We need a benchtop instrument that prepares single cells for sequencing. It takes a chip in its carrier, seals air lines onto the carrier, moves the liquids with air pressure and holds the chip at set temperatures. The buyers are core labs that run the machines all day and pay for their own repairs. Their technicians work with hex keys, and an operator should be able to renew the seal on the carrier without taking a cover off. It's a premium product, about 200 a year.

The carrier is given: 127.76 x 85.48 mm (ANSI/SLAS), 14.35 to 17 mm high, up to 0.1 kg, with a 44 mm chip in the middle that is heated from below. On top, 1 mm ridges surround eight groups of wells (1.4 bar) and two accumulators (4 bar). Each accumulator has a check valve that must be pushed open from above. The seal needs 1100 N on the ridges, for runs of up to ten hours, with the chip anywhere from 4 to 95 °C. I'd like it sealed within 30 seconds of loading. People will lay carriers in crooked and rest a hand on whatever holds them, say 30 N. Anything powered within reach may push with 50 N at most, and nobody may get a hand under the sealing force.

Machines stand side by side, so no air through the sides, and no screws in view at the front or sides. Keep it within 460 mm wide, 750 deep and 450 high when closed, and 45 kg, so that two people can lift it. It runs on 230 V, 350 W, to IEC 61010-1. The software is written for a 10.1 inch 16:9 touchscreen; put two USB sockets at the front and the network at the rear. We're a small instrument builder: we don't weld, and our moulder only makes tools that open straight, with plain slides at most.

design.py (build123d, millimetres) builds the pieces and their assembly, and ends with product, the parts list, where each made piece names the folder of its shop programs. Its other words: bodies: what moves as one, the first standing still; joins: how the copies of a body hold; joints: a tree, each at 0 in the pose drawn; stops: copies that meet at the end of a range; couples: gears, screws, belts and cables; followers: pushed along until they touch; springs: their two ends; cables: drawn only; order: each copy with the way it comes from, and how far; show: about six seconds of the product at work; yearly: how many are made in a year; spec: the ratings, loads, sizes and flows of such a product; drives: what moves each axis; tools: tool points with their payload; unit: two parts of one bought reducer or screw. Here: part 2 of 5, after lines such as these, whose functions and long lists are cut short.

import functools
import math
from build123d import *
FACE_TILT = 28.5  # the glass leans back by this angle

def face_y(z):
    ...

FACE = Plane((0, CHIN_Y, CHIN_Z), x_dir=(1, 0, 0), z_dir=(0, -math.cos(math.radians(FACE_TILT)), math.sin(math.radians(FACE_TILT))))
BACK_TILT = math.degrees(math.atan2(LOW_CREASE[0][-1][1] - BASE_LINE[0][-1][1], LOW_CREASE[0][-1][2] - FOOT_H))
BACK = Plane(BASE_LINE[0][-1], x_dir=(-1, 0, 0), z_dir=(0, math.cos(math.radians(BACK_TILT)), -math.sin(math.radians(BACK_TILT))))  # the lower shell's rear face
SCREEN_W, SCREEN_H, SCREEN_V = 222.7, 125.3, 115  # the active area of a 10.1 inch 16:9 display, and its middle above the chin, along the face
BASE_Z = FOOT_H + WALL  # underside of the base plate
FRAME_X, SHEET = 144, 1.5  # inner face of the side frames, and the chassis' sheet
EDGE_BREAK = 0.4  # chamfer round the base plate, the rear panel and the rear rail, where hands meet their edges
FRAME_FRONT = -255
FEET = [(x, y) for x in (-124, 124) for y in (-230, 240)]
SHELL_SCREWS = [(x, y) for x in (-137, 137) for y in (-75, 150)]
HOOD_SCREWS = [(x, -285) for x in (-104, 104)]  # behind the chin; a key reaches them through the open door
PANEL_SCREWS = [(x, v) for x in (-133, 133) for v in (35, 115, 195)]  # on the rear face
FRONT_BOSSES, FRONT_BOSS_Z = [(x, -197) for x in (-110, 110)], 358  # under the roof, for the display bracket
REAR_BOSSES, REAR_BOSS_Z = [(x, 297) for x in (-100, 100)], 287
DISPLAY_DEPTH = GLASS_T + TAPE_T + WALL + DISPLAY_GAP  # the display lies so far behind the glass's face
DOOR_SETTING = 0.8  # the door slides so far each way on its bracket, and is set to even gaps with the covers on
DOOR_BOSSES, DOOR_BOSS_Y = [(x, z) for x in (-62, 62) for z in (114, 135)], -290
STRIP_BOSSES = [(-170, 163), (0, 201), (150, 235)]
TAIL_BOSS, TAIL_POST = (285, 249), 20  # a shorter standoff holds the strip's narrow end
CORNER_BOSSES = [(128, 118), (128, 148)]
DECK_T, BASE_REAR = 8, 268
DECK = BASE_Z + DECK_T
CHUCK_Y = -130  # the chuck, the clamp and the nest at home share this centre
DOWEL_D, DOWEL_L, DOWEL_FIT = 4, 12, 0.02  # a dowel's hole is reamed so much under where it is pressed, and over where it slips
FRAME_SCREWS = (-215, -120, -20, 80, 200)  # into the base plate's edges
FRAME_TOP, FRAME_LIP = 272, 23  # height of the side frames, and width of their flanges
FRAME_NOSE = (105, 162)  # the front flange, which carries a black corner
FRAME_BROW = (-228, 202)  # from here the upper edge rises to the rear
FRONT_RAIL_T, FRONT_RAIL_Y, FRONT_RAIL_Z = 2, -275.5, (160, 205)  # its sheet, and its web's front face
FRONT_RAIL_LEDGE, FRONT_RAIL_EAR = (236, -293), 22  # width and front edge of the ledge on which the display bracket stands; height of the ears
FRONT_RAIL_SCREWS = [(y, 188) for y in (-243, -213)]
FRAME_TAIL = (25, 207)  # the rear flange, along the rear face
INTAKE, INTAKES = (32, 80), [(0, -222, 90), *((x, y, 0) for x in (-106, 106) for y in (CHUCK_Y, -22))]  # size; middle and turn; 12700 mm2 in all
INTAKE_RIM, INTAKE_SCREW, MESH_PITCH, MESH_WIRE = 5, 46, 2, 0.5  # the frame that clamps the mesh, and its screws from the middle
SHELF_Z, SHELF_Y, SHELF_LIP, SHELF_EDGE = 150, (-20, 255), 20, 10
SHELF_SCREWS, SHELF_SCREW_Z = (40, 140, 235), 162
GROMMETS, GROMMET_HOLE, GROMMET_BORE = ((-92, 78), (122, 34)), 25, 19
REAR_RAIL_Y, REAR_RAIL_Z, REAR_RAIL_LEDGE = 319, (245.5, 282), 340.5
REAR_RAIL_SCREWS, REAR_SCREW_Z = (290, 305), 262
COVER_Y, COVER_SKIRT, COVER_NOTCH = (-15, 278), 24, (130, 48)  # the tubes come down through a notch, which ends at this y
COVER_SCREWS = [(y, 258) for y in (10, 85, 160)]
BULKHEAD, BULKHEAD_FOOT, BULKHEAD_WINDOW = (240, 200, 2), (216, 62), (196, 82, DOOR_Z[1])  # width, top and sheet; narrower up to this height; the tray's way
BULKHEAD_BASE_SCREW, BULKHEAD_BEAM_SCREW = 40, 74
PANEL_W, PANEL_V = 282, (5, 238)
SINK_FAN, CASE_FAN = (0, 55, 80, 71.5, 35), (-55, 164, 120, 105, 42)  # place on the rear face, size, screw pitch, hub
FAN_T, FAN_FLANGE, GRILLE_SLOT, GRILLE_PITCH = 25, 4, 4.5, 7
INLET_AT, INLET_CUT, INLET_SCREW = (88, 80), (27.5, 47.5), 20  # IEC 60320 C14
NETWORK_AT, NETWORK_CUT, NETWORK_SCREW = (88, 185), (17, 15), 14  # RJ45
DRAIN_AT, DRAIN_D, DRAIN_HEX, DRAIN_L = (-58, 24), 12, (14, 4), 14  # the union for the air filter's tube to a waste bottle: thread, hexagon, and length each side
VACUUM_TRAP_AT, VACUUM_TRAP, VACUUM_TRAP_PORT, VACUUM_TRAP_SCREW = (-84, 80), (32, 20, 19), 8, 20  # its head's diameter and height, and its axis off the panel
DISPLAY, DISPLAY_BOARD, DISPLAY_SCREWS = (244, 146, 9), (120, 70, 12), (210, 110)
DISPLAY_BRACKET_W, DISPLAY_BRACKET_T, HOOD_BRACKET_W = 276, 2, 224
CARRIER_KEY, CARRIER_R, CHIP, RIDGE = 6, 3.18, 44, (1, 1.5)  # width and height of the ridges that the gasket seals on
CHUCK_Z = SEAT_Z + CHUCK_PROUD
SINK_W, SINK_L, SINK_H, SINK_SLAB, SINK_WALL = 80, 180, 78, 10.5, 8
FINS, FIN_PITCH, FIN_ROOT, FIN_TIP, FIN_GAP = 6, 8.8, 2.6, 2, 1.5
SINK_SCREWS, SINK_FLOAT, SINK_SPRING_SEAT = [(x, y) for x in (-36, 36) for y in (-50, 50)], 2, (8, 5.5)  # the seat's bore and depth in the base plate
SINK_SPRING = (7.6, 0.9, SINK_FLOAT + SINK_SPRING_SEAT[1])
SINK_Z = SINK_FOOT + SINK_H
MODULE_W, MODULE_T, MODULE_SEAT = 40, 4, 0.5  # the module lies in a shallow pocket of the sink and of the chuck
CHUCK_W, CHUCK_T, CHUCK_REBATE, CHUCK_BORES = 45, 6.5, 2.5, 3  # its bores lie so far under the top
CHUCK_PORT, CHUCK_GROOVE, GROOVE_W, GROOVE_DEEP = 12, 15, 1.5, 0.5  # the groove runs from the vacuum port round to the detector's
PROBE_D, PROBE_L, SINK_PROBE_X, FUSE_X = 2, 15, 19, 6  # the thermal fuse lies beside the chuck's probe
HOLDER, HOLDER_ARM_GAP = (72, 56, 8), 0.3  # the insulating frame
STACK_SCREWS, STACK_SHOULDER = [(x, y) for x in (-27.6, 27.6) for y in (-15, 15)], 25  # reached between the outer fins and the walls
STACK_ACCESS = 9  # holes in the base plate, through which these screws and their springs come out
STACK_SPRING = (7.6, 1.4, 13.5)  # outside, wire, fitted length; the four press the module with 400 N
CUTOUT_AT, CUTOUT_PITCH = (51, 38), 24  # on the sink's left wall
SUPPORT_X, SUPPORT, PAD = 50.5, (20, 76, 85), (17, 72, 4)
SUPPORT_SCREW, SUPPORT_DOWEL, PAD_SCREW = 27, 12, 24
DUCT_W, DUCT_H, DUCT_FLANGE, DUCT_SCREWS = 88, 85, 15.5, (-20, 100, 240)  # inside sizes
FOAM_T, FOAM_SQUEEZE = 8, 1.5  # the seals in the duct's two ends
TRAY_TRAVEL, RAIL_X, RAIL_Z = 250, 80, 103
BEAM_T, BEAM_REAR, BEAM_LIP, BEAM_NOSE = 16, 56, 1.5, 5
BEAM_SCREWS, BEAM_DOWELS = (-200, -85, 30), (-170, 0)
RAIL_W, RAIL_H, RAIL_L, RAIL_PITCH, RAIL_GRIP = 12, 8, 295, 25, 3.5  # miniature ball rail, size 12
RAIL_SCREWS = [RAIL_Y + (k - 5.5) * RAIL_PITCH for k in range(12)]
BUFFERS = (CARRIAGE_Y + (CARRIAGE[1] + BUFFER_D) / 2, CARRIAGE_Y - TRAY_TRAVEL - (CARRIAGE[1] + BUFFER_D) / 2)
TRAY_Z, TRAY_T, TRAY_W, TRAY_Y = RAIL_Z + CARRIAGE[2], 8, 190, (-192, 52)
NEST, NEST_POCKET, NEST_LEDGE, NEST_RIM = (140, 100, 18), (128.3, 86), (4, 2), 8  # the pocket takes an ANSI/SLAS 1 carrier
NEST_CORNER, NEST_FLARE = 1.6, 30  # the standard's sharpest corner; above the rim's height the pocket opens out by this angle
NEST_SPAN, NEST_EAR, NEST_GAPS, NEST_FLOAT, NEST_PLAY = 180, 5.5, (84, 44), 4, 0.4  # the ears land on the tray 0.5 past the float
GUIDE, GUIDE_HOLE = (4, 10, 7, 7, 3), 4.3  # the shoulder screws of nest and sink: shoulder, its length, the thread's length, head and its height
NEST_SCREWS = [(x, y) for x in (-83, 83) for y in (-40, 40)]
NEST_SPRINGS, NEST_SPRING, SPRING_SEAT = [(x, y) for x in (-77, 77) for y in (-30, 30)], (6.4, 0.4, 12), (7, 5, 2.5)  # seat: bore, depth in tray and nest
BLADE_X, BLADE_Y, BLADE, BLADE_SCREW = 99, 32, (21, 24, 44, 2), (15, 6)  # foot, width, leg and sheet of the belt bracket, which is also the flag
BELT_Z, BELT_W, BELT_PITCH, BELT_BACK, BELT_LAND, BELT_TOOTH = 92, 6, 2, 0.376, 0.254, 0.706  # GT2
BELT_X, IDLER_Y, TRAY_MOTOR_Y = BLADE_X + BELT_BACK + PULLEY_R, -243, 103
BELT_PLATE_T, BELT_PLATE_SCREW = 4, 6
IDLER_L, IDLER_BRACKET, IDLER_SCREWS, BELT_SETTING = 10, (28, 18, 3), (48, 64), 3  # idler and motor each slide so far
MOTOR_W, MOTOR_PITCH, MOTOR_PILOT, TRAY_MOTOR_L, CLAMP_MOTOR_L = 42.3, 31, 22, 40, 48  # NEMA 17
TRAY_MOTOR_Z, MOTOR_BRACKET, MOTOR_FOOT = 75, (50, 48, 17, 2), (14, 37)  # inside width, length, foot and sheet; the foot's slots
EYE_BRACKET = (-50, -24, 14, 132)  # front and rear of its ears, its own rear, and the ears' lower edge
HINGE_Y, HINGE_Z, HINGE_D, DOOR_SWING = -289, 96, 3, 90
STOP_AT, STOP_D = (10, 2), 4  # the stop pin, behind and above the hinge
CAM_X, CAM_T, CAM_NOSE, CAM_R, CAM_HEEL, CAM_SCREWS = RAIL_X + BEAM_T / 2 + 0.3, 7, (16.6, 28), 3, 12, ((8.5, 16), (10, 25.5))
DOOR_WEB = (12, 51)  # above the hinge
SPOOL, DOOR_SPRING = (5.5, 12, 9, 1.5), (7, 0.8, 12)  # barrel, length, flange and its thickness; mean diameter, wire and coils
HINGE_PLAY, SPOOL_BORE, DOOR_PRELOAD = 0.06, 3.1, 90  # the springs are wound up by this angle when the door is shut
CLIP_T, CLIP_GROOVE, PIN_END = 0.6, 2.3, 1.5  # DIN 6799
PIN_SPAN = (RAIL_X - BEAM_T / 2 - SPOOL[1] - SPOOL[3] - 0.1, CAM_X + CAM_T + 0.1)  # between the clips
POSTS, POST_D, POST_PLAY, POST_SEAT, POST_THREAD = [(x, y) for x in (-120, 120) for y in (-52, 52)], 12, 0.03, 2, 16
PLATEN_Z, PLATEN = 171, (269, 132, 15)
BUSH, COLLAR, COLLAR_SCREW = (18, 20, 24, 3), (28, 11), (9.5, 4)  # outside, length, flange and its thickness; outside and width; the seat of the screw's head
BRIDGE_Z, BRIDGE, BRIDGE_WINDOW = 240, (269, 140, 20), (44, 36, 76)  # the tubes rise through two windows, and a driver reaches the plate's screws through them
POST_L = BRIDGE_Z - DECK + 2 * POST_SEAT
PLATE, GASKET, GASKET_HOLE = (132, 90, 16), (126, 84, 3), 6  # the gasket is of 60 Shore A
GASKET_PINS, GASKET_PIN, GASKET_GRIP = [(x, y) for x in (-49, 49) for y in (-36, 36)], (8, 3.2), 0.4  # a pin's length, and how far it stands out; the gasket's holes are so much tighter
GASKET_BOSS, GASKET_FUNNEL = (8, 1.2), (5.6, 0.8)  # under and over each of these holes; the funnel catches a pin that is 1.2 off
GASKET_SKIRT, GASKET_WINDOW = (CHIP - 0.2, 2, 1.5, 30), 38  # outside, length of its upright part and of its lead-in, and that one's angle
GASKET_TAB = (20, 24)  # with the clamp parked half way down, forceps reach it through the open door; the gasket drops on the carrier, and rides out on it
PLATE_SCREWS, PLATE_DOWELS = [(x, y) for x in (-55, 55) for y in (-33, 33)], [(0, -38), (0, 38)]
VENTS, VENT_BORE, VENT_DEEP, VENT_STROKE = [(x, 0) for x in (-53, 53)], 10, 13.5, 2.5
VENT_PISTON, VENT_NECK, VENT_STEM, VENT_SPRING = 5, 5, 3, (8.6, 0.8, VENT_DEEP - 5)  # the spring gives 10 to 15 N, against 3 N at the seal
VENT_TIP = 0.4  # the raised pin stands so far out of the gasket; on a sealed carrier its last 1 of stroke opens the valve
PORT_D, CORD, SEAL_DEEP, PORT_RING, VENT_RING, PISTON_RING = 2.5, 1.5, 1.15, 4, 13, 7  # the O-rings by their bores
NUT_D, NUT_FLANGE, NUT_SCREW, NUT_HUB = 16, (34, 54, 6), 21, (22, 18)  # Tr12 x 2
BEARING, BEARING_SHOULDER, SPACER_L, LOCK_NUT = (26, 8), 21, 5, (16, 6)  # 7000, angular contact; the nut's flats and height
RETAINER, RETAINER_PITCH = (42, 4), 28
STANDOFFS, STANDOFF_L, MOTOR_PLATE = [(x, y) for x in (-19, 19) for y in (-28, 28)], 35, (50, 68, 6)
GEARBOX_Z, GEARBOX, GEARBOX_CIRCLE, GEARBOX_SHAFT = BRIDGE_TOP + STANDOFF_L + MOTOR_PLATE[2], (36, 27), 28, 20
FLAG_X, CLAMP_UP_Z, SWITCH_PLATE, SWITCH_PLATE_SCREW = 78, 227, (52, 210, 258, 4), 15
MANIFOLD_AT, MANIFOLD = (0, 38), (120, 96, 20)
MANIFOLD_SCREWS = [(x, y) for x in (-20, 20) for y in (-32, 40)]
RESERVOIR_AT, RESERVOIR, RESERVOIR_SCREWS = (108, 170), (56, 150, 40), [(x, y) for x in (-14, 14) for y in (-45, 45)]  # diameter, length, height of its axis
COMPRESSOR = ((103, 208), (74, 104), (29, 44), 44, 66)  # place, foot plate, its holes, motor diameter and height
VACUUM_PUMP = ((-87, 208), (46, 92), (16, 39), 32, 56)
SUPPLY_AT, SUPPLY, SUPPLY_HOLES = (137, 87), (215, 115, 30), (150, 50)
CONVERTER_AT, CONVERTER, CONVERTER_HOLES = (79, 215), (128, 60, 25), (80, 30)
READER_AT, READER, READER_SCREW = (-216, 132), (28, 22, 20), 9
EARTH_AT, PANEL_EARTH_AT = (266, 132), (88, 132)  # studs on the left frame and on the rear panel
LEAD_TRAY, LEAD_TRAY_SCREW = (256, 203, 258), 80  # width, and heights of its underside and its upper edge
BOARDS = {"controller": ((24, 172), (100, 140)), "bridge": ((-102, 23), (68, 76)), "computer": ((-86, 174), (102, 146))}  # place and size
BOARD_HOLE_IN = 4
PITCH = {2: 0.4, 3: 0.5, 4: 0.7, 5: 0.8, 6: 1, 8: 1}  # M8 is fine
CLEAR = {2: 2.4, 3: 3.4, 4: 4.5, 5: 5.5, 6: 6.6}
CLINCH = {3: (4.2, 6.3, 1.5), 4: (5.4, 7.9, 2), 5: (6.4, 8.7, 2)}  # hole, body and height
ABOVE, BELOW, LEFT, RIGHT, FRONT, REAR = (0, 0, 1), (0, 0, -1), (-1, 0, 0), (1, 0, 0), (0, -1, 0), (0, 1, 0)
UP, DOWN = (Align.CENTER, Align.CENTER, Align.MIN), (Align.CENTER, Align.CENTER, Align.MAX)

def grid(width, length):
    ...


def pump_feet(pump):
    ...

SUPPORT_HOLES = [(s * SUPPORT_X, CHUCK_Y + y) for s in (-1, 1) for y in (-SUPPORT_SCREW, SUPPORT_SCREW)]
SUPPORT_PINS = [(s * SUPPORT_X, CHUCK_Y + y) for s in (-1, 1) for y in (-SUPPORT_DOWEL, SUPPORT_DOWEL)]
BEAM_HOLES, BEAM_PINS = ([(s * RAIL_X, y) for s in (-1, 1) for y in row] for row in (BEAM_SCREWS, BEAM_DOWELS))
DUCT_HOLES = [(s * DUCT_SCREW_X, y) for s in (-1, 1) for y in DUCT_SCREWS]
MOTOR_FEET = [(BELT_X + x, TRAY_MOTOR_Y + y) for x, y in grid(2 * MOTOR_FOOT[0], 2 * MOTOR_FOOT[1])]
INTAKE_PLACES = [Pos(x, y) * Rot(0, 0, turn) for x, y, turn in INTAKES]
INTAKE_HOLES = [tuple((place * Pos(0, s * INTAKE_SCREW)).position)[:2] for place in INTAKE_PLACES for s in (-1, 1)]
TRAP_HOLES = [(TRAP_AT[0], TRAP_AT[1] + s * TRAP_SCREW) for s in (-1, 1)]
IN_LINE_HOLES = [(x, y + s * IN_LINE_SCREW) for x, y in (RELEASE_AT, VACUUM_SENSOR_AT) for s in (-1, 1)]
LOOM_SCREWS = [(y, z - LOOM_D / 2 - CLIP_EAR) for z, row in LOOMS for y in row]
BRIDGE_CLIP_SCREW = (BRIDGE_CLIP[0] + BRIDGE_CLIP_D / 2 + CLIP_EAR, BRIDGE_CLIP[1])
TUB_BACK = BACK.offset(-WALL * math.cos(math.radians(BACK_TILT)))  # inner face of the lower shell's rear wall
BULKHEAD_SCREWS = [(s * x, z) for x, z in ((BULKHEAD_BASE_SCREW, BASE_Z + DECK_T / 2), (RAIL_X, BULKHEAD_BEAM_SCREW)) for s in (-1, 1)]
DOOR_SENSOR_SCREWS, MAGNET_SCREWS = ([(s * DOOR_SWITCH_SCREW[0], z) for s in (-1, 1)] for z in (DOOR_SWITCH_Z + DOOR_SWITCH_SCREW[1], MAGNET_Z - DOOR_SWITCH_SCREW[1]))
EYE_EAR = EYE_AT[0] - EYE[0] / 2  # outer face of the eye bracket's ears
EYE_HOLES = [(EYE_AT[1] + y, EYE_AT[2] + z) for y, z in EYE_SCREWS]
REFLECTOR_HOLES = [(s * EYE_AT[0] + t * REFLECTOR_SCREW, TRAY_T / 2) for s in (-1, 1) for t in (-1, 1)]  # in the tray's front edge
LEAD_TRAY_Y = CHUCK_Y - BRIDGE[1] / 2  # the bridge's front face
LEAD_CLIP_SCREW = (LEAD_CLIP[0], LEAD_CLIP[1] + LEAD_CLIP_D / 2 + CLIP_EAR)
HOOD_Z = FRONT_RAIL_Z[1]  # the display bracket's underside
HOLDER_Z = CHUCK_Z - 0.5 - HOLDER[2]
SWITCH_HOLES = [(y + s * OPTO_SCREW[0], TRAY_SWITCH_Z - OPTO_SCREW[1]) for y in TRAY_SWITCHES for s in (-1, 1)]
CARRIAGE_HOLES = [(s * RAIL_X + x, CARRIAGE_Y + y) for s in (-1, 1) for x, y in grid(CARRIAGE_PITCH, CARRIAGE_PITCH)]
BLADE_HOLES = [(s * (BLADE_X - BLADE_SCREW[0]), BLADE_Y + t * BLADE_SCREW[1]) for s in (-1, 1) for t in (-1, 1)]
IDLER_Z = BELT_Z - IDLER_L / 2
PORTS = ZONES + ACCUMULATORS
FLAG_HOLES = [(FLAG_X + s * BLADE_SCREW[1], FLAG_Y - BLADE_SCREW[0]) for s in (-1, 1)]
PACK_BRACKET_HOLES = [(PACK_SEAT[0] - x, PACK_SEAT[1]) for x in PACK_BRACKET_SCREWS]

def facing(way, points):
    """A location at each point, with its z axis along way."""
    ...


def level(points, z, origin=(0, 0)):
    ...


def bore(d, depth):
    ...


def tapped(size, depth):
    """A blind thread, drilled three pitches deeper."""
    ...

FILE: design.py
def seat(d, depth, lead=0.5):
    """A reamed or bored seat with its lead-in."""
    bore(d, depth)
    Cone(d / 2, d / 2 + lead, lead, align=DOWN, mode=Mode.SUBTRACT)


def dowel_hole(depth, fit=DOWEL_FIT):
    seat(DOWEL_D + fit, depth, 0.3)
    bore(DOWEL_D - 0.2, depth + 1)


def slab(size, radius, middle=(0, 0)):
    """A plate with round corners, standing on z = 0."""
    with BuildSketch() as outline, Locations(middle):
        RectangleRounded(size[0], size[1], radius)
    extrude(outline.sketch, amount=size[2])


def bent(points, sheet):
    """The section of a strip along its middle line, bent to a radius of one thickness."""
    with BuildSketch() as section:
        with BuildLine():
            FilletPolyline(*points, radius=1.5 * sheet)
        trace(line_width=sheet)
    return section.sketch


def flange(start, end, out, rise, length, sheet=SHEET):
    """A square flange on a sheet, from start to end along the middle of its edge; length is measured over the outside."""
    along = Vector(end) - Vector(start)
    plane = Plane(start, x_dir=out, z_dir=Vector(out).cross(Vector(rise)))
    section = plane * bent([(-sheet, 0), (1.5 * sheet, 0), (1.5 * sheet, length - sheet / 2)], sheet)
    extrude(section, amount=along.length, dir=along.normalized())


def revolved(points):
    """A turned shape about z, from its radii and heights."""
    with BuildSketch(Plane.XZ) as profile:
        Polygon(*points, align=None)
    revolve(profile.sketch, Axis.Z)


def board_holes(name):
    return grid(*(side - 2 * BOARD_HOLE_IN for side in BOARDS[name][1]))


# ---------------------------------------------------------------- the chassis
def make_base_plate():
    with BuildPart() as base:
        with BuildSketch():
            with Locations((0, (FRAME_FRONT + BASE_REAR) / 2)):
                RectangleRounded(2 * FRAME_X, BASE_REAR - FRAME_FRONT, 4)
            with Locations(*INTAKE_PLACES):
                RectangleRounded(*INTAKE, 4, mode=Mode.SUBTRACT)
        extrude(amount=DECK_T)
        for side in (0, -1):
            chamfer(base.faces().sort_by(Axis.Z)[side].edges(), EDGE_BREAK)
        through = ((SUPPORT_HOLES + BEAM_HOLES, CLEAR[5]), (FEET, 6), (IN_LINE_HOLES + INTAKE_HOLES, 3),
                   (SHELL_SCREWS + DUCT_HOLES + MOTOR_FEET + TRAP_HOLES + pump_feet(COMPRESSOR) + pump_feet(VACUUM_PUMP), 4))
        for holes, d in through:
            with Locations(*holes):
                Hole(d / 2)
        with Locations((0, CHUCK_Y, DECK_T)):
            with Locations(*SINK_SCREWS):
                Hole(GUIDE_HOLE / 2)
                bore(*SINK_SPRING_SEAT)
            with Locations(*STACK_SCREWS):
                Hole(STACK_ACCESS / 2)
            with Locations(*POSTS):
                Hole(CLEAR[6] / 2)
                seat(POST_D, POST_SEAT)
        with Locations(*level(SUPPORT_PINS + BEAM_PINS, DECK_T)):
            seat(DOWEL_D - DOWEL_FIT, DECK_T, 0.3)
        for s in (-1, 1):
            with Locations(*facing((s, 0, 0), [(s * FRAME_X, y, DECK_T / 2) for y in FRAME_SCREWS])):
                tapped(4, 10)
        with Locations(*facing(FRONT, [(s * BULKHEAD_BASE_SCREW, FRAME_FRONT, DECK_T / 2) for s in (-1, 1)])):
            tapped(4, 10)
    return base.part


def intake_outline():
    """The outline of an intake's mesh and frame, with an ear for each screw."""
    with BuildSketch() as outline:
        RectangleRounded(INTAKE[0] + 2 * INTAKE_RIM, INTAKE[1] + 2 * INTAKE_RIM, 4 + INTAKE_RIM)
        SlotCenterToCenter(2 * INTAKE_SCREW, 2 * INTAKE_RIM, rotation=90)
        with Locations((0, -INTAKE_SCREW), (0, INTAKE_SCREW)):
            Circle(CLEAR[3] / 2, mode=Mode.SUBTRACT)
    return outline.sketch


def make_intake_frame():
    with BuildPart() as frame:
        with BuildSketch():
            add(intake_outline())
            RectangleRounded(*INTAKE, 4, mode=Mode.SUBTRACT)
        extrude(amount=SHEET)
    return frame.part


def make_intake_mesh():
    with BuildPart() as mesh:
        with BuildSketch():
            add(intake_outline())
            with GridLocations(MESH_PITCH, MESH_PITCH, *(side // MESH_PITCH for side in INTAKE)):
                Rectangle(MESH_PITCH - MESH_WIRE, MESH_PITCH - MESH_WIRE, mode=Mode.SUBTRACT)
        extrude(amount=2 * MESH_WIRE)
    return mesh.part


def side_frame(hand, holes):
    """A side wall with its front and rear flanges; holes are those that only this side has."""
    x, bend, inward = hand * (FRAME_X + SHEET / 2), 2 * SHEET, (-hand, 0, 0)
    tail = [TUB_BACK.from_local_coords((0, v, -bend)) for v in FRAME_TAIL]
    tail_y = lambda z: tail[0].Y + (z - tail[0].Z) * math.tan(math.radians(BACK_TILT))
    front = FRAME_FRONT + bend
    with BuildPart() as frame:
        with BuildSketch(Plane.YZ.offset(x)):
            Polygon((front, BASE_Z), (tail_y(BASE_Z), BASE_Z), (tail_y(218), 218), (REAR_RAIL_Y - 2, 240), (REAR_RAIL_Y - 2, FRAME_TOP),
                    (SHELF_Y[0], FRAME_TOP), FRAME_BROW, (front, FRAME_BROW[1]), align=None)
            common = (([(y, BASE_Z + DECK_T / 2) for y in FRAME_SCREWS] + [(y, SHELF_SCREW_Z) for y in SHELF_SCREWS], CLEAR[4]),
                      ([*STRIP_BOSSES, TAIL_BOSS], CLEAR[3]), ([(y, REAR_SCREW_Z) for y in REAR_RAIL_SCREWS] + FRONT_RAIL_SCREWS + COVER_SCREWS, CLINCH[4][0]))
            for points, d in (*common, *holes):
                with Locations(*points):
                    Circle(d / 2, mode=Mode.SUBTRACT)
        extrude(amount=SHEET / 2, both=True)
        flange((x, front, FRAME_NOSE[0]), (x, front, FRAME_NOSE[1]), FRONT, inward, FRAME_LIP)
        flange(tail[0] + Vector(x, 0, 0), tail[1] + Vector(x, 0, 0), BACK.z_dir, inward, FRAME_LIP)
        with Locations(*facing(FRONT, [(hand * u, FRAME_FRONT, z) for u, z in CORNER_BOSSES])):
            bore(CLEAR[3], SHEET)
        with Locations(*[TUB_BACK.location * Pos(u, v) for u, v in PANEL_SCREWS if u * hand < 0]):
            bore(CLINCH[4][0], SHEET)
    return frame.part


def make_right_frame():
    return side_frame(1, ())


def make_left_frame():
    supply = [(SUPPLY_AT[0] + y, SUPPLY_AT[1] + z) for y, z in grid(*SUPPLY_HOLES)]
    reader = [(READER_AT[0] + y, READER_AT[1]) for y in (-READER_SCREW, READER_SCREW)]
    converter = [(CONVERTER_AT[0] + y, CONVERTER_AT[1] + z) for y, z in grid(*CONVERTER_HOLES)]
    return side_frame(-1, ((supply, CLEAR[4]), (reader + converter, CLEAR[3]), ([EARTH_AT], 4), (LOOM_SCREWS, CLINCH[4][0])))


def make_inner_cover():
    """Screens the boards, and ties the frames together at the top."""
    x, z, (front, rear) = FRAME_X + 1.5 * SHEET, FRAME_TOP + 1.5 * SHEET, COVER_Y
    with BuildPart() as cover:
        extrude(Plane.XZ.offset(-front) * bent([(-x, z - COVER_SKIRT), (-x, z), (x, z), (x, z - COVER_SKIRT)], SHEET), amount=rear - front, dir=REAR)
        with BuildSketch(Plane.XY.offset(z)), Locations((0, front)):
            RectangleRounded(COVER_NOTCH[0], 2 * (COVER_NOTCH[1] - front), 10)
        extrude(amount=SHEET, both=True, mode=Mode.SUBTRACT)
        for s in (-1, 1):
            with Locations(*facing((s, 0, 0), [(s * (x + SHEET / 2), u, v) for u, v in COVER_SCREWS])):
                bore(CLEAR[4] + 0.5, SHEET)
    return cover.part


def make_bulkhead():
    """Screens the belt and the sides of the clamp while the door is open."""
    (width, top, sheet), (foot, step), (window, low, high) = BULKHEAD, BULKHEAD_FOOT, BULKHEAD_WINDOW
    right = [(foot / 2, BASE_Z + 0.2), (foot / 2, step), (width / 2, step + 12), (width / 2, top)]
    with BuildPart() as bulkhead:
        with BuildSketch() as outline:
            Polygon(*right, *[(-x, z) for x, z in right[::-1]], align=None)
            fillet(outline.vertices(), 4)
            with Locations((0, (low + high) / 2)):
                RectangleRounded(window, high - low, 4, mode=Mode.SUBTRACT)
            with Locations(*BULKHEAD_SCREWS):
                Circle(CLEAR[4] / 2, mode=Mode.SUBTRACT)
        extrude(amount=sheet)
    return bulkhead.part


def make_shelf():
    x, z, bend = FRAME_X - 2 * SHEET, SHELF_Z - SHEET / 2, 2 * SHEET
    front, rear = SHELF_Y[0] + bend, SHELF_Y[1] - bend
    with BuildPart() as shelf:
        with BuildSketch(Plane.XY.offset(z)):
            with Locations((0, (front + rear) / 2)):
                Rectangle(2 * x, rear - front)
            holes = [(GROMMETS, (0, 0), GROMMET_HOLE), (MANIFOLD_SCREWS, MANIFOLD_AT, CLEAR[4]), (RESERVOIR_SCREWS, RESERVOIR_AT, CLEAR[4])]
            for points, origin, d in holes + [(board_holes(name), at, CLINCH[3][0]) for name, (at, _) in BOARDS.items()]:
                with Locations(origin), Locations(*points):
                    Circle(d / 2, mode=Mode.SUBTRACT)
        extrude(amount=SHEET / 2, both=True)
        for s in (-1, 1):
            flange((s * x, front + bend, z), (s * x, rear - bend, z), (s, 0, 0), ABOVE, SHELF_LIP)
            with Locations(*facing((s, 0, 0), [(s * FRAME_X, y, SHELF_SCREW_Z) for y in SHELF_SCREWS])):
                bore(CLINCH[4][0], SHEET)
        for y, out in ((front, FRONT), (rear, REAR)):
            flange((bend - x, y, z), (x - bend, y, z), out, ABOVE, SHELF_EDGE)
    return shelf.part


def make_front_rail():
    """Ties the frames together behind the chin, and carries the display bracket right above its web."""
    sheet, (low, high), (width, nose), level_z = FRONT_RAIL_T, FRONT_RAIL_Z, FRONT_RAIL_LEDGE, FRONT_RAIL_SCREWS[0][1]
    x, y, top = FRAME_X - 2 * sheet, FRONT_RAIL_Y + sheet / 2, high - 2 * sheet
    with BuildPart() as rail:
        with Locations((0, y, low)):
            Box(2 * x, sheet, top - low, align=UP)
        flange((-width / 2, y, top), (width / 2, y, top), ABOVE, FRONT, FRONT_RAIL_Y + sheet - nose, sheet)
        for s in (-1, 1):
            flange((s * x, y, level_z - FRONT_RAIL_EAR / 2), (s * x, y, level_z + FRONT_RAIL_EAR / 2), (s, 0, 0), REAR, FRONT_RAIL_SCREWS[-1][0] + 8 - FRONT_RAIL_Y, sheet)
            with Locations(*facing((s, 0, 0), [(s * FRAME_X, u, z) for u, z in FRONT_RAIL_SCREWS])):
                bore(CLEAR[4], sheet)
        with Locations(*level(HOOD_SCREWS, high)):
            bore(CLEAR[5] + 0.5, sheet)
        with Locations(*facing(FRONT, [(u, FRONT_RAIL_Y, z) for u, z in DOOR_SENSOR_SCREWS])):
            bore(CLINCH[4][0], sheet)
    return rail.part


def make_lead_tray():
    """Roofs the tray's way from the bridge to the front rail, and carries the loops of the display's leads."""
    (width, low, high), y = LEAD_TRAY, LEAD_TRAY_Y - SHEET / 2
    with BuildPart() as tray:
        extrude(Plane.YZ * bent([(FRONT_RAIL_Y + FRONT_RAIL_T + 1, low + SHEET / 2), (y, low + SHEET / 2), (y, high)], SHEET), amount=width / 2, both=True)
        with Locations(*facing(REAR, [(s * LEAD_TRAY_SCREW, LEAD_TRAY_Y, BRIDGE_Z + BRIDGE[2] / 2) for s in (-1, 1)])):
            bore(CLEAR[4], SHEET)
        with Locations((*LEAD_CLIP_SCREW, low + SHEET)):
            bore(CLINCH[4][0], SHEET)
    return tray.part


def make_rear_rail():
    x, y, (low, high) = FRAME_X - 2 * SHEET, REAR_RAIL_Y - SHEET / 2, REAR_RAIL_Z
    with BuildPart() as rail:
        extrude(Plane.YZ * bent([(REAR_RAIL_LEDGE, low + SHEET / 2), (y, low + SHEET / 2), (y, high)], SHEET), amount=x, both=True)
        rims = [*rail.faces().filter_by(Axis.X), rail.faces().sort_by(Axis.Y)[-1], rail.faces().sort_by(Axis.Z)[-1]]
        chamfer([e for rim in rims for e in rim.edges() if e.length > 1.1 * SHEET], EDGE_BREAK)  # all but the short edges across the sheet
        for s in (-1, 1):
            flange((s * x, y, REAR_SCREW_Z - 9), (s * x, y, REAR_SCREW_Z + 9), (s, 0, 0), FRONT, REAR_RAIL_Y - REAR_RAIL_SCREWS[0] + 8)
            with Locations(*facing((s, 0, 0), [(s * FRAME_X, u, REAR_SCREW_Z) for u in REAR_RAIL_SCREWS])):
                bore(CLEAR[4], SHEET)
        with Locations(*facing(REAR, [(u, REAR_RAIL_Y, REAR_SCREW_Z) for u, _ in REAR_BOSSES])):
            bore(CLEAR[4] + 0.5, SHEET)
    return rail.part


def make_hood_bracket():
    y, z = REAR_RAIL_Y - 1.5 * SHEET, REAR_BOSS_Z - SHEET / 2
    with BuildPart() as bracket:
        extrude(Plane.YZ * bent([(REAR_BOSSES[0][1] - 9, z), (y, z), (y, REAR_SCREW_Z - 10)], SHEET), amount=HOOD_BRACKET_W / 2, both=True)
        with Locations(*level(REAR_BOSSES, REAR_BOSS_Z)):
            bore(CLEAR[4], SHEET)
        with Locations(*facing(REAR, [(x, REAR_RAIL_Y - SHEET, REAR_SCREW_Z) for x, _ in REAR_BOSSES])):
            bore(CLINCH[4][0], SHEET)
    return bracket.part


def make_display_bracket():
    sheet, depth = DISPLAY_BRACKET_T, DISPLAY_DEPTH + DISPLAY[2]
    corner = lambda z: (face_y(z) + (depth + sheet / 2) / math.cos(math.radians(FACE_TILT)), z)
    low, high = HOOD_Z + sheet / 2, FRONT_BOSS_Z - sheet / 2
    with BuildPart() as bracket:
        extrude(Plane.YZ * bent([(FRONT_RAIL_Y, low), corner(low), corner(high), (FRONT_BOSSES[0][1] + 10, high)], sheet), amount=DISPLAY_BRACKET_W / 2, both=True)
        with BuildSketch(FACE.offset(-depth)), Locations((0, SCREEN_V)):
            RectangleRounded(DISPLAY_BOARD[0] + 10, DISPLAY_BOARD[1] + 10, 5)
            with Locations(*grid(*DISPLAY_SCREWS)):
                Circle(CLEAR[3] / 2)
        extrude(amount=-sheet, mode=Mode.SUBTRACT)
        with Locations(*level(FRONT_BOSSES, FRONT_BOSS_Z)):
            bore(CLEAR[4], sheet)
        with Locations(*level(HOOD_SCREWS, HOOD_Z + sheet)):
            bore(CLINCH[5][0], sheet)
    return bracket.part

def make_rear_panel():
    with BuildPart() as panel:
        with BuildSketch():
            with Locations((0, sum(PANEL_V) / 2)):
                RectangleRounded(PANEL_W, PANEL_V[1] - PANEL_V[0], 6)
            with Locations(*PANEL_SCREWS):
                Circle(CLEAR[4] / 2, mode=Mode.SUBTRACT)
            for u, v, size, pitch, _ in (SINK_FAN, CASE_FAN):
                with Locations((u, v)):
                    with Locations(*grid(pitch, pitch)):
                        Circle(CLEAR[4] / 2, mode=Mode.SUBTRACT)
                    radius = size / 2 - 2
                    for k in range(-int(radius / GRILLE_PITCH - 0.5), int(radius / GRILLE_PITCH - 0.5) + 1):  # too narrow for a finger
                        with Locations((0, k * GRILLE_PITCH)):
                            SlotOverall(2 * round(math.sqrt(radius ** 2 - (k * GRILLE_PITCH) ** 2)), GRILLE_SLOT, mode=Mode.SUBTRACT)
            for at, cut, screw, d in ((INLET_AT, INLET_CUT, INLET_SCREW, CLINCH[3][0]), (NETWORK_AT, NETWORK_CUT, NETWORK_SCREW, CLEAR[3])):
                with Locations(at):
                    RectangleRounded(*cut, 1, mode=Mode.SUBTRACT)
                    with Locations((-screw, 0), (screw, 0)):
                        Circle(d / 2, mode=Mode.SUBTRACT)
            with Locations(DRAIN_AT):
                Circle(DRAIN_D / 2 + 0.25, mode=Mode.SUBTRACT)
            for half, d in ((VACUUM_TRAP_PORT, 10), (VACUUM_TRAP_SCREW, CLEAR[4])):
                with Locations(VACUUM_TRAP_AT), Locations((-half, 0), (half, 0)):
                    Circle(d / 2, mode=Mode.SUBTRACT)
            with Locations(PANEL_EARTH_AT):
                Circle(4 / 2, mode=Mode.SUBTRACT)
        extrude(amount=SHEET)
        for side in (0, -1):
            chamfer(panel.faces().sort_by(Axis.Z)[side].outer_wire().edges(), EDGE_BREAK)
    return panel.part


# ---------------------------------------------------------------- the thermal stack
def sink_section(stock=0.0):
    """The extruded section: a slab on two walls, with tapered fins between them."""
    x, inner, root = SINK_W / 2, SINK_W / 2 - SINK_WALL, SINK_H - SINK_SLAB
    fins = [((k - (FINS - 1) / 2) * FIN_PITCH + u / 2, z) for k in range(FINS)
            for u, z in ((-FIN_ROOT, root), (-FIN_TIP, FIN_GAP), (FIN_TIP, FIN_GAP), (FIN_ROOT, root))]
    return [(-x, 0), (-inner, 0), (-inner, root), *fins, (inner, root), (inner, 0), (x, 0), (x, SINK_H + stock), (-x, SINK_H + stock)]


def module_seat(z):
    """The module's pocket, from z up, with reliefs for its corners."""
    side = MODULE_W + 0.4
    with BuildSketch(Plane.XY.offset(z)) as pocket:
        Rectangle(side, side)
        with Locations(*grid(side - 2.4, side - 2.4)):
            Circle(1.8)
    extrude(pocket.sketch, amount=MODULE_SEAT, mode=Mode.SUBTRACT)


def make_heat_sink():
    with BuildPart() as sink:
        with BuildSketch(Plane.XZ):
            Polygon(*sink_section(), align=None)
        extrude(amount=SINK_L / 2, both=True)
        module_seat(SINK_H - MODULE_SEAT)
        with Locations(*level(STACK_SCREWS, SINK_H)):
            bore(CLEAR[4], SINK_SLAB)
        with Locations(*facing(BELOW, level(SINK_SCREWS, 0))):
            tapped(3, 8)
        with Locations(*facing(LEFT, [(-SINK_W / 2, CUTOUT_AT[0], CUTOUT_AT[1] + s * CUTOUT_PITCH / 2) for s in (-1, 1)])):
            bore(3, SINK_WALL)
        with Locations(*facing(FRONT, [(SINK_PROBE_X, -SINK_L / 2, SINK_H - SINK_SLAB / 2)])):
            bore(PROBE_D + 0.1, PROBE_L)
    return sink.part


def chuck_groove():
    """The middle line of the vacuum groove."""
    with BuildLine() as path:
        FilletPolyline((-CHUCK_PORT, CHUCK_GROOVE), (-CHUCK_PORT, -CHUCK_GROOVE), (CHUCK_PORT, -CHUCK_GROOVE), (CHUCK_PORT, CHUCK_GROOVE), radius=4)
    return path.wire()


def make_chuck():
    with BuildPart() as chuck:
        Box(CHUCK_W, CHUCK_W, CHUCK_T, align=UP)
        module_seat(0)
        with Locations(*[(s * CHUCK_W / 2, 0, CHUCK_T) for s in (-1, 1)]):
            Box(2 * CHUCK_REBATE, CHUCK_W, CHUCK_REBATE, align=DOWN, mode=Mode.SUBTRACT)
        with BuildSketch(Plane.XY.offset(CHUCK_T)):
            trace(chuck_groove().edges(), line_width=GROOVE_W)
            with Locations((-CHUCK_PORT, CHUCK_GROOVE), (CHUCK_PORT, CHUCK_GROOVE)):
                Circle(GROOVE_W / 2)
        extrude(amount=-GROOVE_DEEP, mode=Mode.SUBTRACT)
        for x in (-CHUCK_PORT, CHUCK_PORT):
            with Locations((x, CHUCK_GROOVE, CHUCK_T)):
                bore(1, CHUCK_BORES)
            with Locations(*facing(REAR, [(x, CHUCK_W / 2, CHUCK_T - CHUCK_BORES)])):
                bore(3, 4)
                bore(3 - PITCH[3], CHUCK_W / 2 - CHUCK_GROOVE + 1)
        with Locations(*facing(REAR, [(x, CHUCK_W / 2, CHUCK_T - CHUCK_BORES) for x in (0, FUSE_X)])):
            bore(PROBE_D + 0.1, PROBE_L)
    return chuck.part


def holder_opening(lip):
    with BuildSketch() as opening, Locations((0, 5 - HOLDER_ARM_GAP)):
        RectangleRounded(CHUCK_W + 2 * HOLDER_ARM_GAP - 2 * lip, CHUCK_W + 15, 2.2)
    return opening.sketch


def make_insulating_frame():
    """Open at the back for the leads and tubes; its two lips lie in the chuck's rebates."""
    with BuildPart() as holder:
        slab(HOLDER, 3, (0, (CHUCK_W - HOLDER[1]) / 2))
        for lip, height in ((0, CHUCK_Z - CHUCK_REBATE - HOLDER_Z), (CHUCK_REBATE, HOLDER[2])):
            extrude(holder_opening(lip), amount=height, mode=Mode.SUBTRACT)
        with Locations(*STACK_SCREWS):
            Hole(3 / 2)
    return holder.part


def make_support():
    with BuildPart() as support:
        Box(*SUPPORT, align=UP)
        with Locations(*facing(BELOW, [(0, s * SUPPORT_SCREW, 0) for s in (-1, 1)])):
            tapped(5, 12)
        with Locations(*facing(BELOW, [(0, s * SUPPORT_DOWEL, 0) for s in (-1, 1)])):
            dowel_hole(DOWEL_L / 2)
        with Locations(*[(0, s * PAD_SCREW, SUPPORT[2]) for s in (-1, 1)]):
            tapped(3, 8)
    return support.part


def make_pad():
    with BuildPart() as pad:
        slab(PAD, 3)
        with Locations(*[(0, s * PAD_SCREW, PAD[2]) for s in (-1, 1)]):
            CounterSinkHole(CLEAR[3] / 2, 7.2 / 2, counter_sink_angle=90)  # the head lies 0.24 deep
    return pad.part


def make_duct():
    x, low, high = (DUCT_W + SHEET) / 2, SHEET / 2, DUCT_H + SHEET / 2
    fan = BACK.offset(-FAN_T - 1).origin
    end = lambda z: round(fan.Y + (DECK + z - fan.Z) * math.tan(math.radians(BACK_TILT)))
    start, walls = CHUCK_Y + SINK_L / 2 - FOAM_T, (4 * SHEET, DUCT_H - 3 * SHEET)
    edge = x + SHEET / 2 + DUCT_FLANGE
    with BuildPart() as duct:
        extrude(Plane.XZ.offset(-start) * bent([(-edge, low), (-x, low), (-x, high), (x, high), (x, low), (edge, low)], SHEET), amount=end(walls[1]) - start, dir=REAR)
        with BuildSketch(Plane.YZ):  # the walls end along the leaning fan
            Polygon((end(walls[0]), -1), (end(walls[1]) + 1, -1), (end(walls[1]) + 1, walls[1]), (end(walls[1]), walls[1]), (end(walls[0]), walls[0]), align=None)
        extrude(amount=edge + 1, both=True, mode=Mode.SUBTRACT)
        with Locations(*level(DUCT_HOLES, SHEET)):
            bore(CLEAR[4], SHEET)
    return duct.part


def make_duct_seal():
    """Lines the duct's mouth, which reaches over the end of the sink."""
    with BuildPart() as seal:
        with BuildSketch() as outline:
            Rectangle(DUCT_W, DUCT_H, align=UP[1:])
            fillet(outline.vertices().group_by(Axis.Y)[-1], SHEET)
            Rectangle(SINK_W - 2 * FOAM_SQUEEZE, SINK_Z - DECK - FOAM_SQUEEZE, align=UP[1:], mode=Mode.SUBTRACT)
        extrude(amount=FOAM_T)
    return seal.part


def make_fan_seal():
    """Leans in the duct's far end, against the fan's flange. Its origin is on the fan's axis."""
    _, v, size, *_ = SINK_FAN
    rise = lambda z, inward: (z - (BACK * Pos(0, v, -inward)).position.Z) / math.cos(math.radians(BACK_TILT))
    low, high = round(rise(DECK, FAN_T), 1), round(rise(DECK + DUCT_H, FAN_T + FOAM_T), 1)
    with BuildPart() as seal:
        with BuildSketch():
            with Locations((0, (low + high) / 2)):
                RectangleRounded(DUCT_W, high - low, SHEET)
            with Locations((0, size / 2)):
                SlotCenterToCenter(size, size - 4, rotation=90, mode=Mode.SUBTRACT)
        extrude(amount=FOAM_T)
    return seal.part


# ---------------------------------------------------------------- the tray axis
def make_beam():
    """Carries a rail in its groove, and the door's hinge in its nose. Both sides are the same piece."""
    top, nose, under = RAIL_Z + BEAM_LIP, HINGE_Y - BEAM_NOSE, HINGE_Z - BEAM_NOSE
    with BuildPart() as beam:
        with BuildSketch(Plane.YZ) as side:
            Polygon((FRAME_FRONT, DECK), (BEAM_REAR, DECK), (BEAM_REAR, top), (nose, top), (nose, under), (FRAME_FRONT, under), align=None)
            fillet(side.vertices().filter_by_position(Axis.X, FRAME_FRONT - 1, FRAME_FRONT + 1).sort_by(Axis.Y)[-1], 7)
            fillet(side.vertices().sort_by(Axis.X)[:2], 3)
        extrude(amount=BEAM_T / 2, both=True)
        with Locations((0, (nose + BEAM_REAR) / 2, RAIL_Z)):
            Box(RAIL_W + 0.1, BEAM_REAR - nose, BEAM_LIP, align=UP, mode=Mode.SUBTRACT)
        with Locations(*[(0, y, RAIL_Z) for y in (*RAIL_SCREWS, *BUFFERS)]):
            tapped(3, 8)
        with Locations(*facing(BELOW, [(0, y, DECK) for y in BEAM_SCREWS])):
            tapped(5, 12)
        with Locations(*facing(BELOW, [(0, y, DECK) for y in BEAM_DOWELS])):
            dowel_hole(DOWEL_L / 2)
        with Locations(*facing(FRONT, [(0, FRAME_FRONT, BULKHEAD_BEAM_SCREW)])):
            tapped(4, 10)
        for holes, size in ((SWITCH_HOLES, 3), ([(IDLER_Y, z) for z in IDLER_SCREWS], 4)):
            with Locations(*facing(RIGHT, [(BEAM_T / 2, y, z) for y, z in holes])):
                bore(size, BEAM_T)
        for (u, v), d in (((0, 0), HINGE_D), (STOP_AT, STOP_D - DOWEL_FIT)):
            with Locations(*facing(RIGHT, [(BEAM_T / 2, HINGE_Y + u, HINGE_Z + v)])):
                seat(d, BEAM_T, 0.3)
    return beam.part


def make_tray():
    with BuildPart() as tray:
        with BuildSketch(), Locations((0, sum(TRAY_Y) / 2)):
            RectangleRounded(TRAY_W, TRAY_Y[1] - TRAY_Y[0], 2)
        extrude(amount=TRAY_T)
        chamfer(tray.faces().sort_by(Axis.Z)[0].edges(), 0.8)  # leads onto the door's cams
        with Locations((0, CHUCK_Y, TRAY_T)):
            with Locations(*NEST_SCREWS):
                Hole(3 / 2)
            with Locations(*NEST_SPRINGS):
                bore(*SPRING_SEAT[:2])
        with BuildSketch(), Locations((0, CHUCK_Y)):
            RectangleRounded(NEST[0] + 2 * NEST_PLAY, NEST[1] + 2 * NEST_PLAY, 3.5)
        extrude(amount=TRAY_T, mode=Mode.SUBTRACT)
        with Locations(*level(CARRIAGE_HOLES, TRAY_T)):
            CounterBoreHole(CLEAR[3] / 2, 6.5 / 2, 3)
        with Locations(*BLADE_HOLES):
            Hole(3 / 2)
        with Locations(*facing(FRONT, [(x, TRAY_Y[0], z) for x, z in REFLECTOR_HOLES])):
            tapped(3, 7.5)
    return tray.part


def keyed_outline(width, length, key, radius):
    """The carrier's outline, with the corner at well A1 cut off."""
    x, y = width / 2, length / 2
    with BuildSketch() as outline:
        Polygon((-x, -y), (x, -y), (x, y), (key - x, y), (-x, y - key), align=None)
        fillet(outline.vertices(), radius)
    return outline.sketch


def nest_pocket(opened=0.0):
    """The pocket's outline where its walls have opened out by so much."""
    key = CARRIER_KEY - 0.5 + opened * (2 - math.sqrt(2))
    return keyed_outline(NEST_POCKET[0] + 2 * opened, NEST_POCKET[1] + 2 * opened, key, NEST_CORNER + opened)


def make_nest():
    """The pocket's walls are upright for 6 only, too little for a cocked carrier to wedge; the funnel above leads it in."""
    opened = (NEST[2] - NEST_RIM) * math.tan(math.radians(NEST_FLARE))
    with BuildPart() as nest:
        slab(NEST, 4)
        with BuildSketch(Plane.XY.offset(NEST[2])):
            RectangleRounded(NEST_SPAN, NEST[1], 4)
        extrude(amount=-NEST_EAR)
        extrude(Plane.XY.offset(NEST_LEDGE[1]) * nest_pocket(), amount=NEST[2], mode=Mode.SUBTRACT)
        loft([Plane.XY.offset(NEST_RIM) * nest_pocket(), Plane.XY.offset(NEST[2]) * nest_pocket(opened)], ruled=True, mode=Mode.SUBTRACT)
        with BuildSketch():
            RectangleRounded(NEST_POCKET[0] - 2 * NEST_LEDGE[0], NEST_POCKET[1] - 2 * NEST_LEDGE[0], 4)
        extrude(amount=NEST[2], mode=Mode.SUBTRACT)
        with Locations((0, 0, NEST_RIM)):  # gaps for the fingers, and for the reader's view
            Box(NEST_GAPS[0], NEST[1], NEST[2], align=UP, mode=Mode.SUBTRACT)
            Box(NEST_SPAN, NEST_GAPS[1], NEST[2], align=UP, mode=Mode.SUBTRACT)
        with Locations(*NEST_SCREWS):
            Hole(GUIDE_HOLE / 2)
        with Locations(*facing(BELOW, level(NEST_SPRINGS, NEST[2] - NEST_EAR))):
            bore(SPRING_SEAT[0], SPRING_SEAT[2])
    return nest.part


def make_blade():
    """One ties the tray to the belt; two more are the flags of the tray and the clamp."""
    foot, width, leg, sheet = BLADE
    with BuildPart() as blade:
        extrude(Plane.XZ * bent([(-foot, sheet / 2), (-sheet / 2, sheet / 2), (-sheet / 2, sheet - leg)], sheet), amount=width / 2, both=True)
        with Locations(*[(-BLADE_SCREW[0], s * BLADE_SCREW[1], sheet) for s in (-1, 1)]):
            bore(CLEAR[3], sheet)
        with Locations(*facing(RIGHT, [(0, 0, BELT_Z - TRAY_Z - TRAY_T + s * BELT_PLATE_SCREW) for s in (-1, 1)])):
            bore(CLEAR[3], sheet)
    return blade.part


def make_motor_bracket():
    """A hat over the motor. Its feet are slotted to tension the belt."""
    inside, length, foot, sheet = MOTOR_BRACKET
    y, low, high = (inside + sheet) / 2, sheet / 2, TRAY_MOTOR_Z - DECK + sheet / 2
    with BuildPart() as bracket:
        edge = y + sheet / 2 + foot
        extrude(Plane.YZ * bent([(-edge, low), (-y, low), (-y, high), (y, high), (y, low), (edge, low)], sheet), amount=length / 2, both=True)
        with BuildSketch():
            Circle(MOTOR_PILOT / 2 + 0.1)
            with Locations(*grid(MOTOR_PITCH, MOTOR_PITCH)):
                Circle(CLEAR[3] / 2)
            with Locations(*grid(2 * MOTOR_FOOT[0], 2 * MOTOR_FOOT[1])):
                SlotOverall(CLEAR[4] + BELT_SETTING, CLEAR[4], rotation=90)
        extrude(amount=high + sheet, mode=Mode.SUBTRACT)
    return bracket.part


def make_idler_bracket():
    """Slotted, so that the belt is tensioned from the front, with the shelf in place."""
    reach, width, sheet = IDLER_BRACKET
    with BuildPart() as bracket:
        extrude(Plane.XZ * bent([(sheet / 2, IDLER_SCREWS[0] - 8), (sheet / 2, IDLER_Z - sheet / 2), (reach, IDLER_Z - sheet / 2)], sheet), amount=width / 2, both=True)
        with Locations((BELT_X - RAIL_X - BEAM_T / 2, 0, IDLER_Z)):
            bore(5.2, sheet)
        with BuildSketch(Plane.YZ), Locations(*[(0, z) for z in IDLER_SCREWS]):
            SlotOverall(CLEAR[4] + BELT_SETTING, CLEAR[4])
        extrude(amount=sheet, mode=Mode.SUBTRACT)
    return bracket.part


def make_eye_bracket():
    """Hangs under the shelf's front edge, on the manifold's two front screws."""
    front, ears, rear, low = EYE_BRACKET
    x, top = EYE_EAR - 2 * SHEET, SHELF_Z - SHEET
    with BuildPart() as bracket:
        with Locations((0, (front + rear) / 2, top)):
            Box(2 * x, rear - front, SHEET, align=DOWN)
        for s in (-1, 1):
            flange((s * x, front, top - SHEET / 2), (s * x, ears, top - SHEET / 2), (s, 0, 0), BELOW, top - low)
            with Locations(*facing((s, 0, 0), [(s * EYE_EAR, y, z) for y, z in EYE_HOLES])):
                bore(CLINCH[3][0], SHEET)
        with Locations(*level(MANIFOLD_SCREWS[::2], top, MANIFOLD_AT)):
            bore(CLEAR[4], SHEET)
    return bracket.part


# ---------------------------------------------------------------- the door's hinge
def make_door_bracket():
    """Its origin is on the hinge's axis. Its web carries the door switch's magnet."""
    x, y = CAM_X + CAM_T + SHEET / 2, DOOR_BOSS_Y - HINGE_Y + SHEET / 2
    with BuildPart() as bracket:
        extrude(Plane.XY.offset(DOOR_WEB[0]) * bent([(-x, CAM_HEEL + 2), (-x, y), (x, y), (x, CAM_HEEL + 2)], SHEET), amount=DOOR_WEB[1] - DOOR_WEB[0], dir=ABOVE)
        with Locations((0, CAM_HEEL / 2, CAM_NOSE[1] + CAM_R)):  # the ears end with the cams
            Box(2 * (x + SHEET), 2 * CAM_HEEL, DOOR_WEB[1], align=UP, mode=Mode.SUBTRACT)
        with Locations((0, y, DOOR_WEB[0])):
            Box(2 * (CAM_X - 4), SHEET, DOOR_WEB[1] - DOOR_WEB[0], align=UP)
        with Locations(*facing(REAR, [(u, y + SHEET / 2, z - HINGE_Z) for u, z in DOOR_BOSSES])):
            bore(3 + 2 * DOOR_SETTING, SHEET)
        with Locations(*facing(REAR, [(u, y + SHEET / 2, z - HINGE_Z) for u, z in MAGNET_SCREWS])):
            bore(CLINCH[4][0], SHEET)
        for s in (-1, 1):
            with Locations(*facing((s, 0, 0), [(s * (x + SHEET / 2), u, v) for u, v in CAM_SCREWS])):
                bore(CLEAR[3], SHEET)
    return bracket.part


def make_door_cam():
    """Hinge arm, plain bearing and rubbing strip in one; the stop pin meets its heel when shut and its tail when open."""
    heel = Vector(CAM_HEEL, STOP_AT[1] + STOP_D / 2)
    tail, ramp, top = STOP_AT[1] - STOP_D / 2, Vector(CAM_NOSE) - heel, CAM_NOSE[1] + CAM_R
    lean = math.atan2(ramp.X, ramp.Y) + math.asin(CAM_R / ramp.length)
    corners = ((heel.X, heel.Y, 1), (heel.X + (top - heel.Y) * math.tan(lean), top, CAM_R), (2, top, 1), (2, 10, 2), (-6.5, 3, 3), (-6.5, -12.5, 1),
               (tail, -12.5, 1), (tail, -5, 2), (5, -2, 2), (5, heel.Y, 2))
    with BuildPart() as cam:
        with BuildSketch() as outline:
            Polygon(*[c[:2] for c in corners], align=None)
            for u, v, radius in corners:
                fillet(outline.vertices().sort_by_distance((u, v, 0))[0], radius)
        extrude(amount=CAM_T)
        with Locations((0, 0, CAM_T)):
            seat(HINGE_D, CAM_T, 0.3)
        with Locations(*CAM_SCREWS):
            Hole(3 / 2)
    return cam.part


def make_hinge_pin():
    r, span, groove = (HINGE_D - HINGE_PLAY) / 2, PIN_SPAN[1] - PIN_SPAN[0], CLIP_T + 0.1
    end = [(r, 0), (CLIP_GROOVE / 2, 0), (CLIP_GROOVE / 2, groove), (r, groove), (r, groove + PIN_END - 0.3), (r - 0.3, groove + PIN_END), (0, groove + PIN_END)]
    with BuildPart() as pin:
        revolved([(u, -v) for u, v in end[::-1]] + [(u, span + v) for u, v in end])
    return pin.part


def make_spool():
    barrel, length, flange_d, flange_t = SPOOL
    with BuildPart() as spool:
        Cylinder(flange_d / 2, flange_t, align=UP)
        Cylinder(barrel / 2, flange_t + length, align=UP)
        Hole(SPOOL_BORE / 2)
    return spool.part


def spring_legs():
    """For the leg under the stop pin and the leg before the door bracket: the angle at which it leaves the coil, and its length."""
    mean, wire, _ = DOOR_SPRING
    legs = []
    for point, gap, side in ((STOP_AT, (STOP_D + wire) / 2, 1), ((DOOR_BOSS_Y - HINGE_Y, DOOR_WEB[0]), wire / 2, -1)):
        far = math.hypot(*point)
        legs.append((math.atan2(point[1], point[0]) + side * math.acos((mean / 2 + gap) / far), math.sqrt(far ** 2 - (mean / 2 + gap) ** 2) + 3, side))
    return legs


def door_spring(hand):
    mean, wire, coils = DOOR_SPRING
    length = (coils + 1) * wire
    with BuildPart() as spring:
        Cylinder((mean + wire) / 2, length, align=UP)
        Hole((mean - wire) / 2)
        for (angle, leg, side), z in zip(spring_legs(), (wire / 2, length - wire / 2)[::hand]):
            with Locations(*facing((side * math.sin(angle), -side * math.cos(angle), 0), [(mean / 2 * math.cos(angle), mean / 2 * math.sin(angle), z)])):
                Cylinder(wire / 2 - 0.01, leg, align=UP)
    return spring.part


def make_right_door_spring():
    return door_spring(1)


def make_left_door_spring():
    return door_spring(-1)


# ---------------------------------------------------------------- the clamp
def make_post():
    r = (POST_D - POST_PLAY) / 2
    with BuildPart() as post:
        Cylinder(r, POST_L, align=UP)
        chamfer(post.edges().filter_by(GeomType.CIRCLE), 0.5)
        with Locations(*facing(ABOVE, [(0, 0, POST_L)]), *facing(BELOW, [(0, 0, 0)])):
            tapped(6, POST_THREAD)
    return post.part


def make_platen():
    top = PLATEN[2]
    with BuildPart() as platen:
        slab(PLATEN, 10)
        with Locations((0, 0, top)):
            seat(NUT_D, top)
            with Locations(*POSTS):
                seat(BUSH[0], top)
            with Locations(*PORTS, *VENTS):  # M5 air ports
                tapped(5, 6)
                bore(PORT_D, top)
            with Locations(*PLATE_SCREWS):
                bore(CLEAR[4], top)
            with Locations((0, -NUT_SCREW), (0, NUT_SCREW)):
                bore(5, top)
            with Locations(*FLAG_HOLES, *PACK_BRACKET_HOLES):
                tapped(3, 8)
        with Locations(*facing(BELOW, level(PLATE_DOWELS, 0))):
            dowel_hole(DOWEL_L / 2 + 1)
    return platen.part


def make_interface_plate():
    top = PLATE[2]
    with BuildPart() as plate:
        slab(PLATE, 5)
        with Locations((0, 0, top)):
            with Locations(*PORTS):
                bore(PORT_RING + 2 * CORD, SEAL_DEEP)
                bore(PORT_D, top)
            with Locations(*VENTS):
                bore(VENT_RING + 2 * CORD, SEAL_DEEP)
            with Locations(*PLATE_SCREWS):
                tapped(4, 11)
            with Locations(*PLATE_DOWELS):
                dowel_hole(DOWEL_L / 2, -DOWEL_FIT)
        with Locations(*facing(BELOW, level(GASKET_PINS, 0))):
            dowel_hole(GASKET_PIN[0] - GASKET_PIN[1], -DOWEL_FIT)
        with Locations(*level(VENTS, top - SEAL_DEEP)):
            seat(VENT_BORE, VENT_DEEP - SEAL_DEEP)
            bore(VENT_STEM + 0.1, top)
        for x, y in VENTS:  # the spring's room breathes through this hole
            with Locations(*facing((math.copysign(1, x), 0, 0), [(math.copysign(PLATE[0] / 2, x), y, top - VENT_DEEP + 1.5)])):
                bore(1.5, PLATE[0] / 2 - abs(x) - VENT_BORE / 2 + 1)
    return plate.part


def gasket_funnels():
    """The lead-ins of the pins' holes."""
    (mouth, deep), hole = GASKET_FUNNEL, DOWEL_D - GASKET_GRIP
    return [Solid.make_cone(hole / 2, mouth / 2, deep, Plane((x, y, GASKET[2] - deep))) for x, y in GASKET_PINS]


def make_gasket():
    """A new one rides in on a carrier: its skirt centres it in the chip's well, and its bosses bear on the deck while the clamp presses the pins in."""
    side, upright, lead, angle = GASKET_SKIRT
    with BuildPart() as gasket:
        with BuildSketch():
            RectangleRounded(*GASKET[:2], 4)
            with Locations((0, -GASKET[1] / 2)):
                RectangleRounded(GASKET_TAB[0], 2 * GASKET_TAB[1], 6)
        extrude(amount=GASKET[2])
        with Locations(*GASKET_PINS):
            Cylinder(GASKET_BOSS[0] / 2, GASKET_BOSS[1], align=DOWN)
        with BuildSketch():
            RectangleRounded(side, side, 4)
        extrude(amount=-upright)
        extrude(gasket.faces().sort_by(Axis.Z)[0], amount=lead, taper=angle)
        with BuildSketch(Plane.XY.offset(GASKET[2])):
            RectangleRounded(GASKET_WINDOW, GASKET_WINDOW, 2)
            for points, d in ((GASKET_PINS, DOWEL_D - GASKET_GRIP), (PORTS + VENTS, GASKET_HOLE)):
                with Locations(*points):
                    Circle(d / 2)
        extrude(amount=-GASKET[2] - upright - lead, mode=Mode.SUBTRACT)
        add(gasket_funnels(), mode=Mode.SUBTRACT)
    return gasket.part


def vent_pin_profile():
    """From the piston's top down: the O-ring's groove, the neck that is its stop, and the stem."""
    r, root, neck, stem = VENT_BORE / 2 - 0.04, PISTON_RING / 2 + 0.25, VENT_NECK / 2, VENT_STEM / 2
    stop, tip = VENT_STROKE - VENT_DEEP, -VENT_TIP - PLATE[2] - GASKET[2]
    return [(0, 0), (r - 0.3, 0), (r, -0.3), (r, -1.5), (root, -1.5), (root, -3.5), (r, -3.5), (r, -VENT_PISTON), (neck, -VENT_PISTON),
            (neck, stop), (stem, stop), (stem, tip + 0.4), (stem - 0.4, tip), (0, tip)]


def make_vent_pin():
    with BuildPart() as pin:
        revolved(vent_pin_profile())
    return pin.part


def coil_spring(outside, wire, length):
    with BuildPart() as spring:
        Cylinder(outside / 2, length, align=UP)
        Hole(outside / 2 - wire)
    return spring.part


def make_vent_spring():
    return coil_spring(*VENT_SPRING)


def make_nest_spring():
    return coil_spring(*NEST_SPRING)


def make_sink_spring():
    return coil_spring(*SINK_SPRING)


def make_stack_spring():
    return coil_spring(*STACK_SPRING)


def make_bridge():
    top = BRIDGE[2]
    with BuildPart() as bridge:
        with BuildSketch():
            RectangleRounded(*BRIDGE[:2], 10)
            with Locations((-BRIDGE_WINDOW[0], 0), (BRIDGE_WINDOW[0], 0)):
                RectangleRounded(*BRIDGE_WINDOW[1:], 7, mode=Mode.SUBTRACT)
        extrude(amount=top)
        Hole(BEARING_SHOULDER / 2)
        with Locations(*facing(BELOW, [(0, 0, 0)])):
            seat(BEARING[0], 2 * BEARING[1])
        with Locations(*facing(BELOW, level(POSTS, 0))):
            seat(POST_D, POST_SEAT)
            bore(CLEAR[6], top)
        with Locations(*facing(BELOW, level(grid(RETAINER_PITCH, RETAINER_PITCH), 0)), *level([*STANDOFFS, BRIDGE_CLIP_SCREW], top)):
            tapped(4, 10)
        with Locations(*facing(REAR, [(FLAG_X + s * SWITCH_PLATE_SCREW, BRIDGE[1] / 2, top / 2) for s in (-1, 1)])):
            tapped(4, 10)
        with Locations(*facing(FRONT, [(s * LEAD_TRAY_SCREW, -BRIDGE[1] / 2, top / 2) for s in (-1, 1)])):
            tapped(4, 10)
    return bridge.part


def make_retainer():
    with BuildPart() as retainer:
        slab((RETAINER[0], *RETAINER), 6)
        Hole(BEARING_SHOULDER / 2)
        with Locations(*grid(RETAINER_PITCH, RETAINER_PITCH)):
            Hole(CLEAR[4] / 2)
    return retainer.part


def make_motor_plate():
    with BuildPart() as plate:
        slab(MOTOR_PLATE, 6)
        with Locations((0, 0, MOTOR_PLATE[2])):
            seat(MOTOR_PILOT, MOTOR_PLATE[2])
        with PolarLocations(GEARBOX_CIRCLE / 2, 4, 45):
            Hole(CLEAR[3] / 2)
        with Locations(*STANDOFFS):
            Hole(CLEAR[4] / 2)
    return plate.part
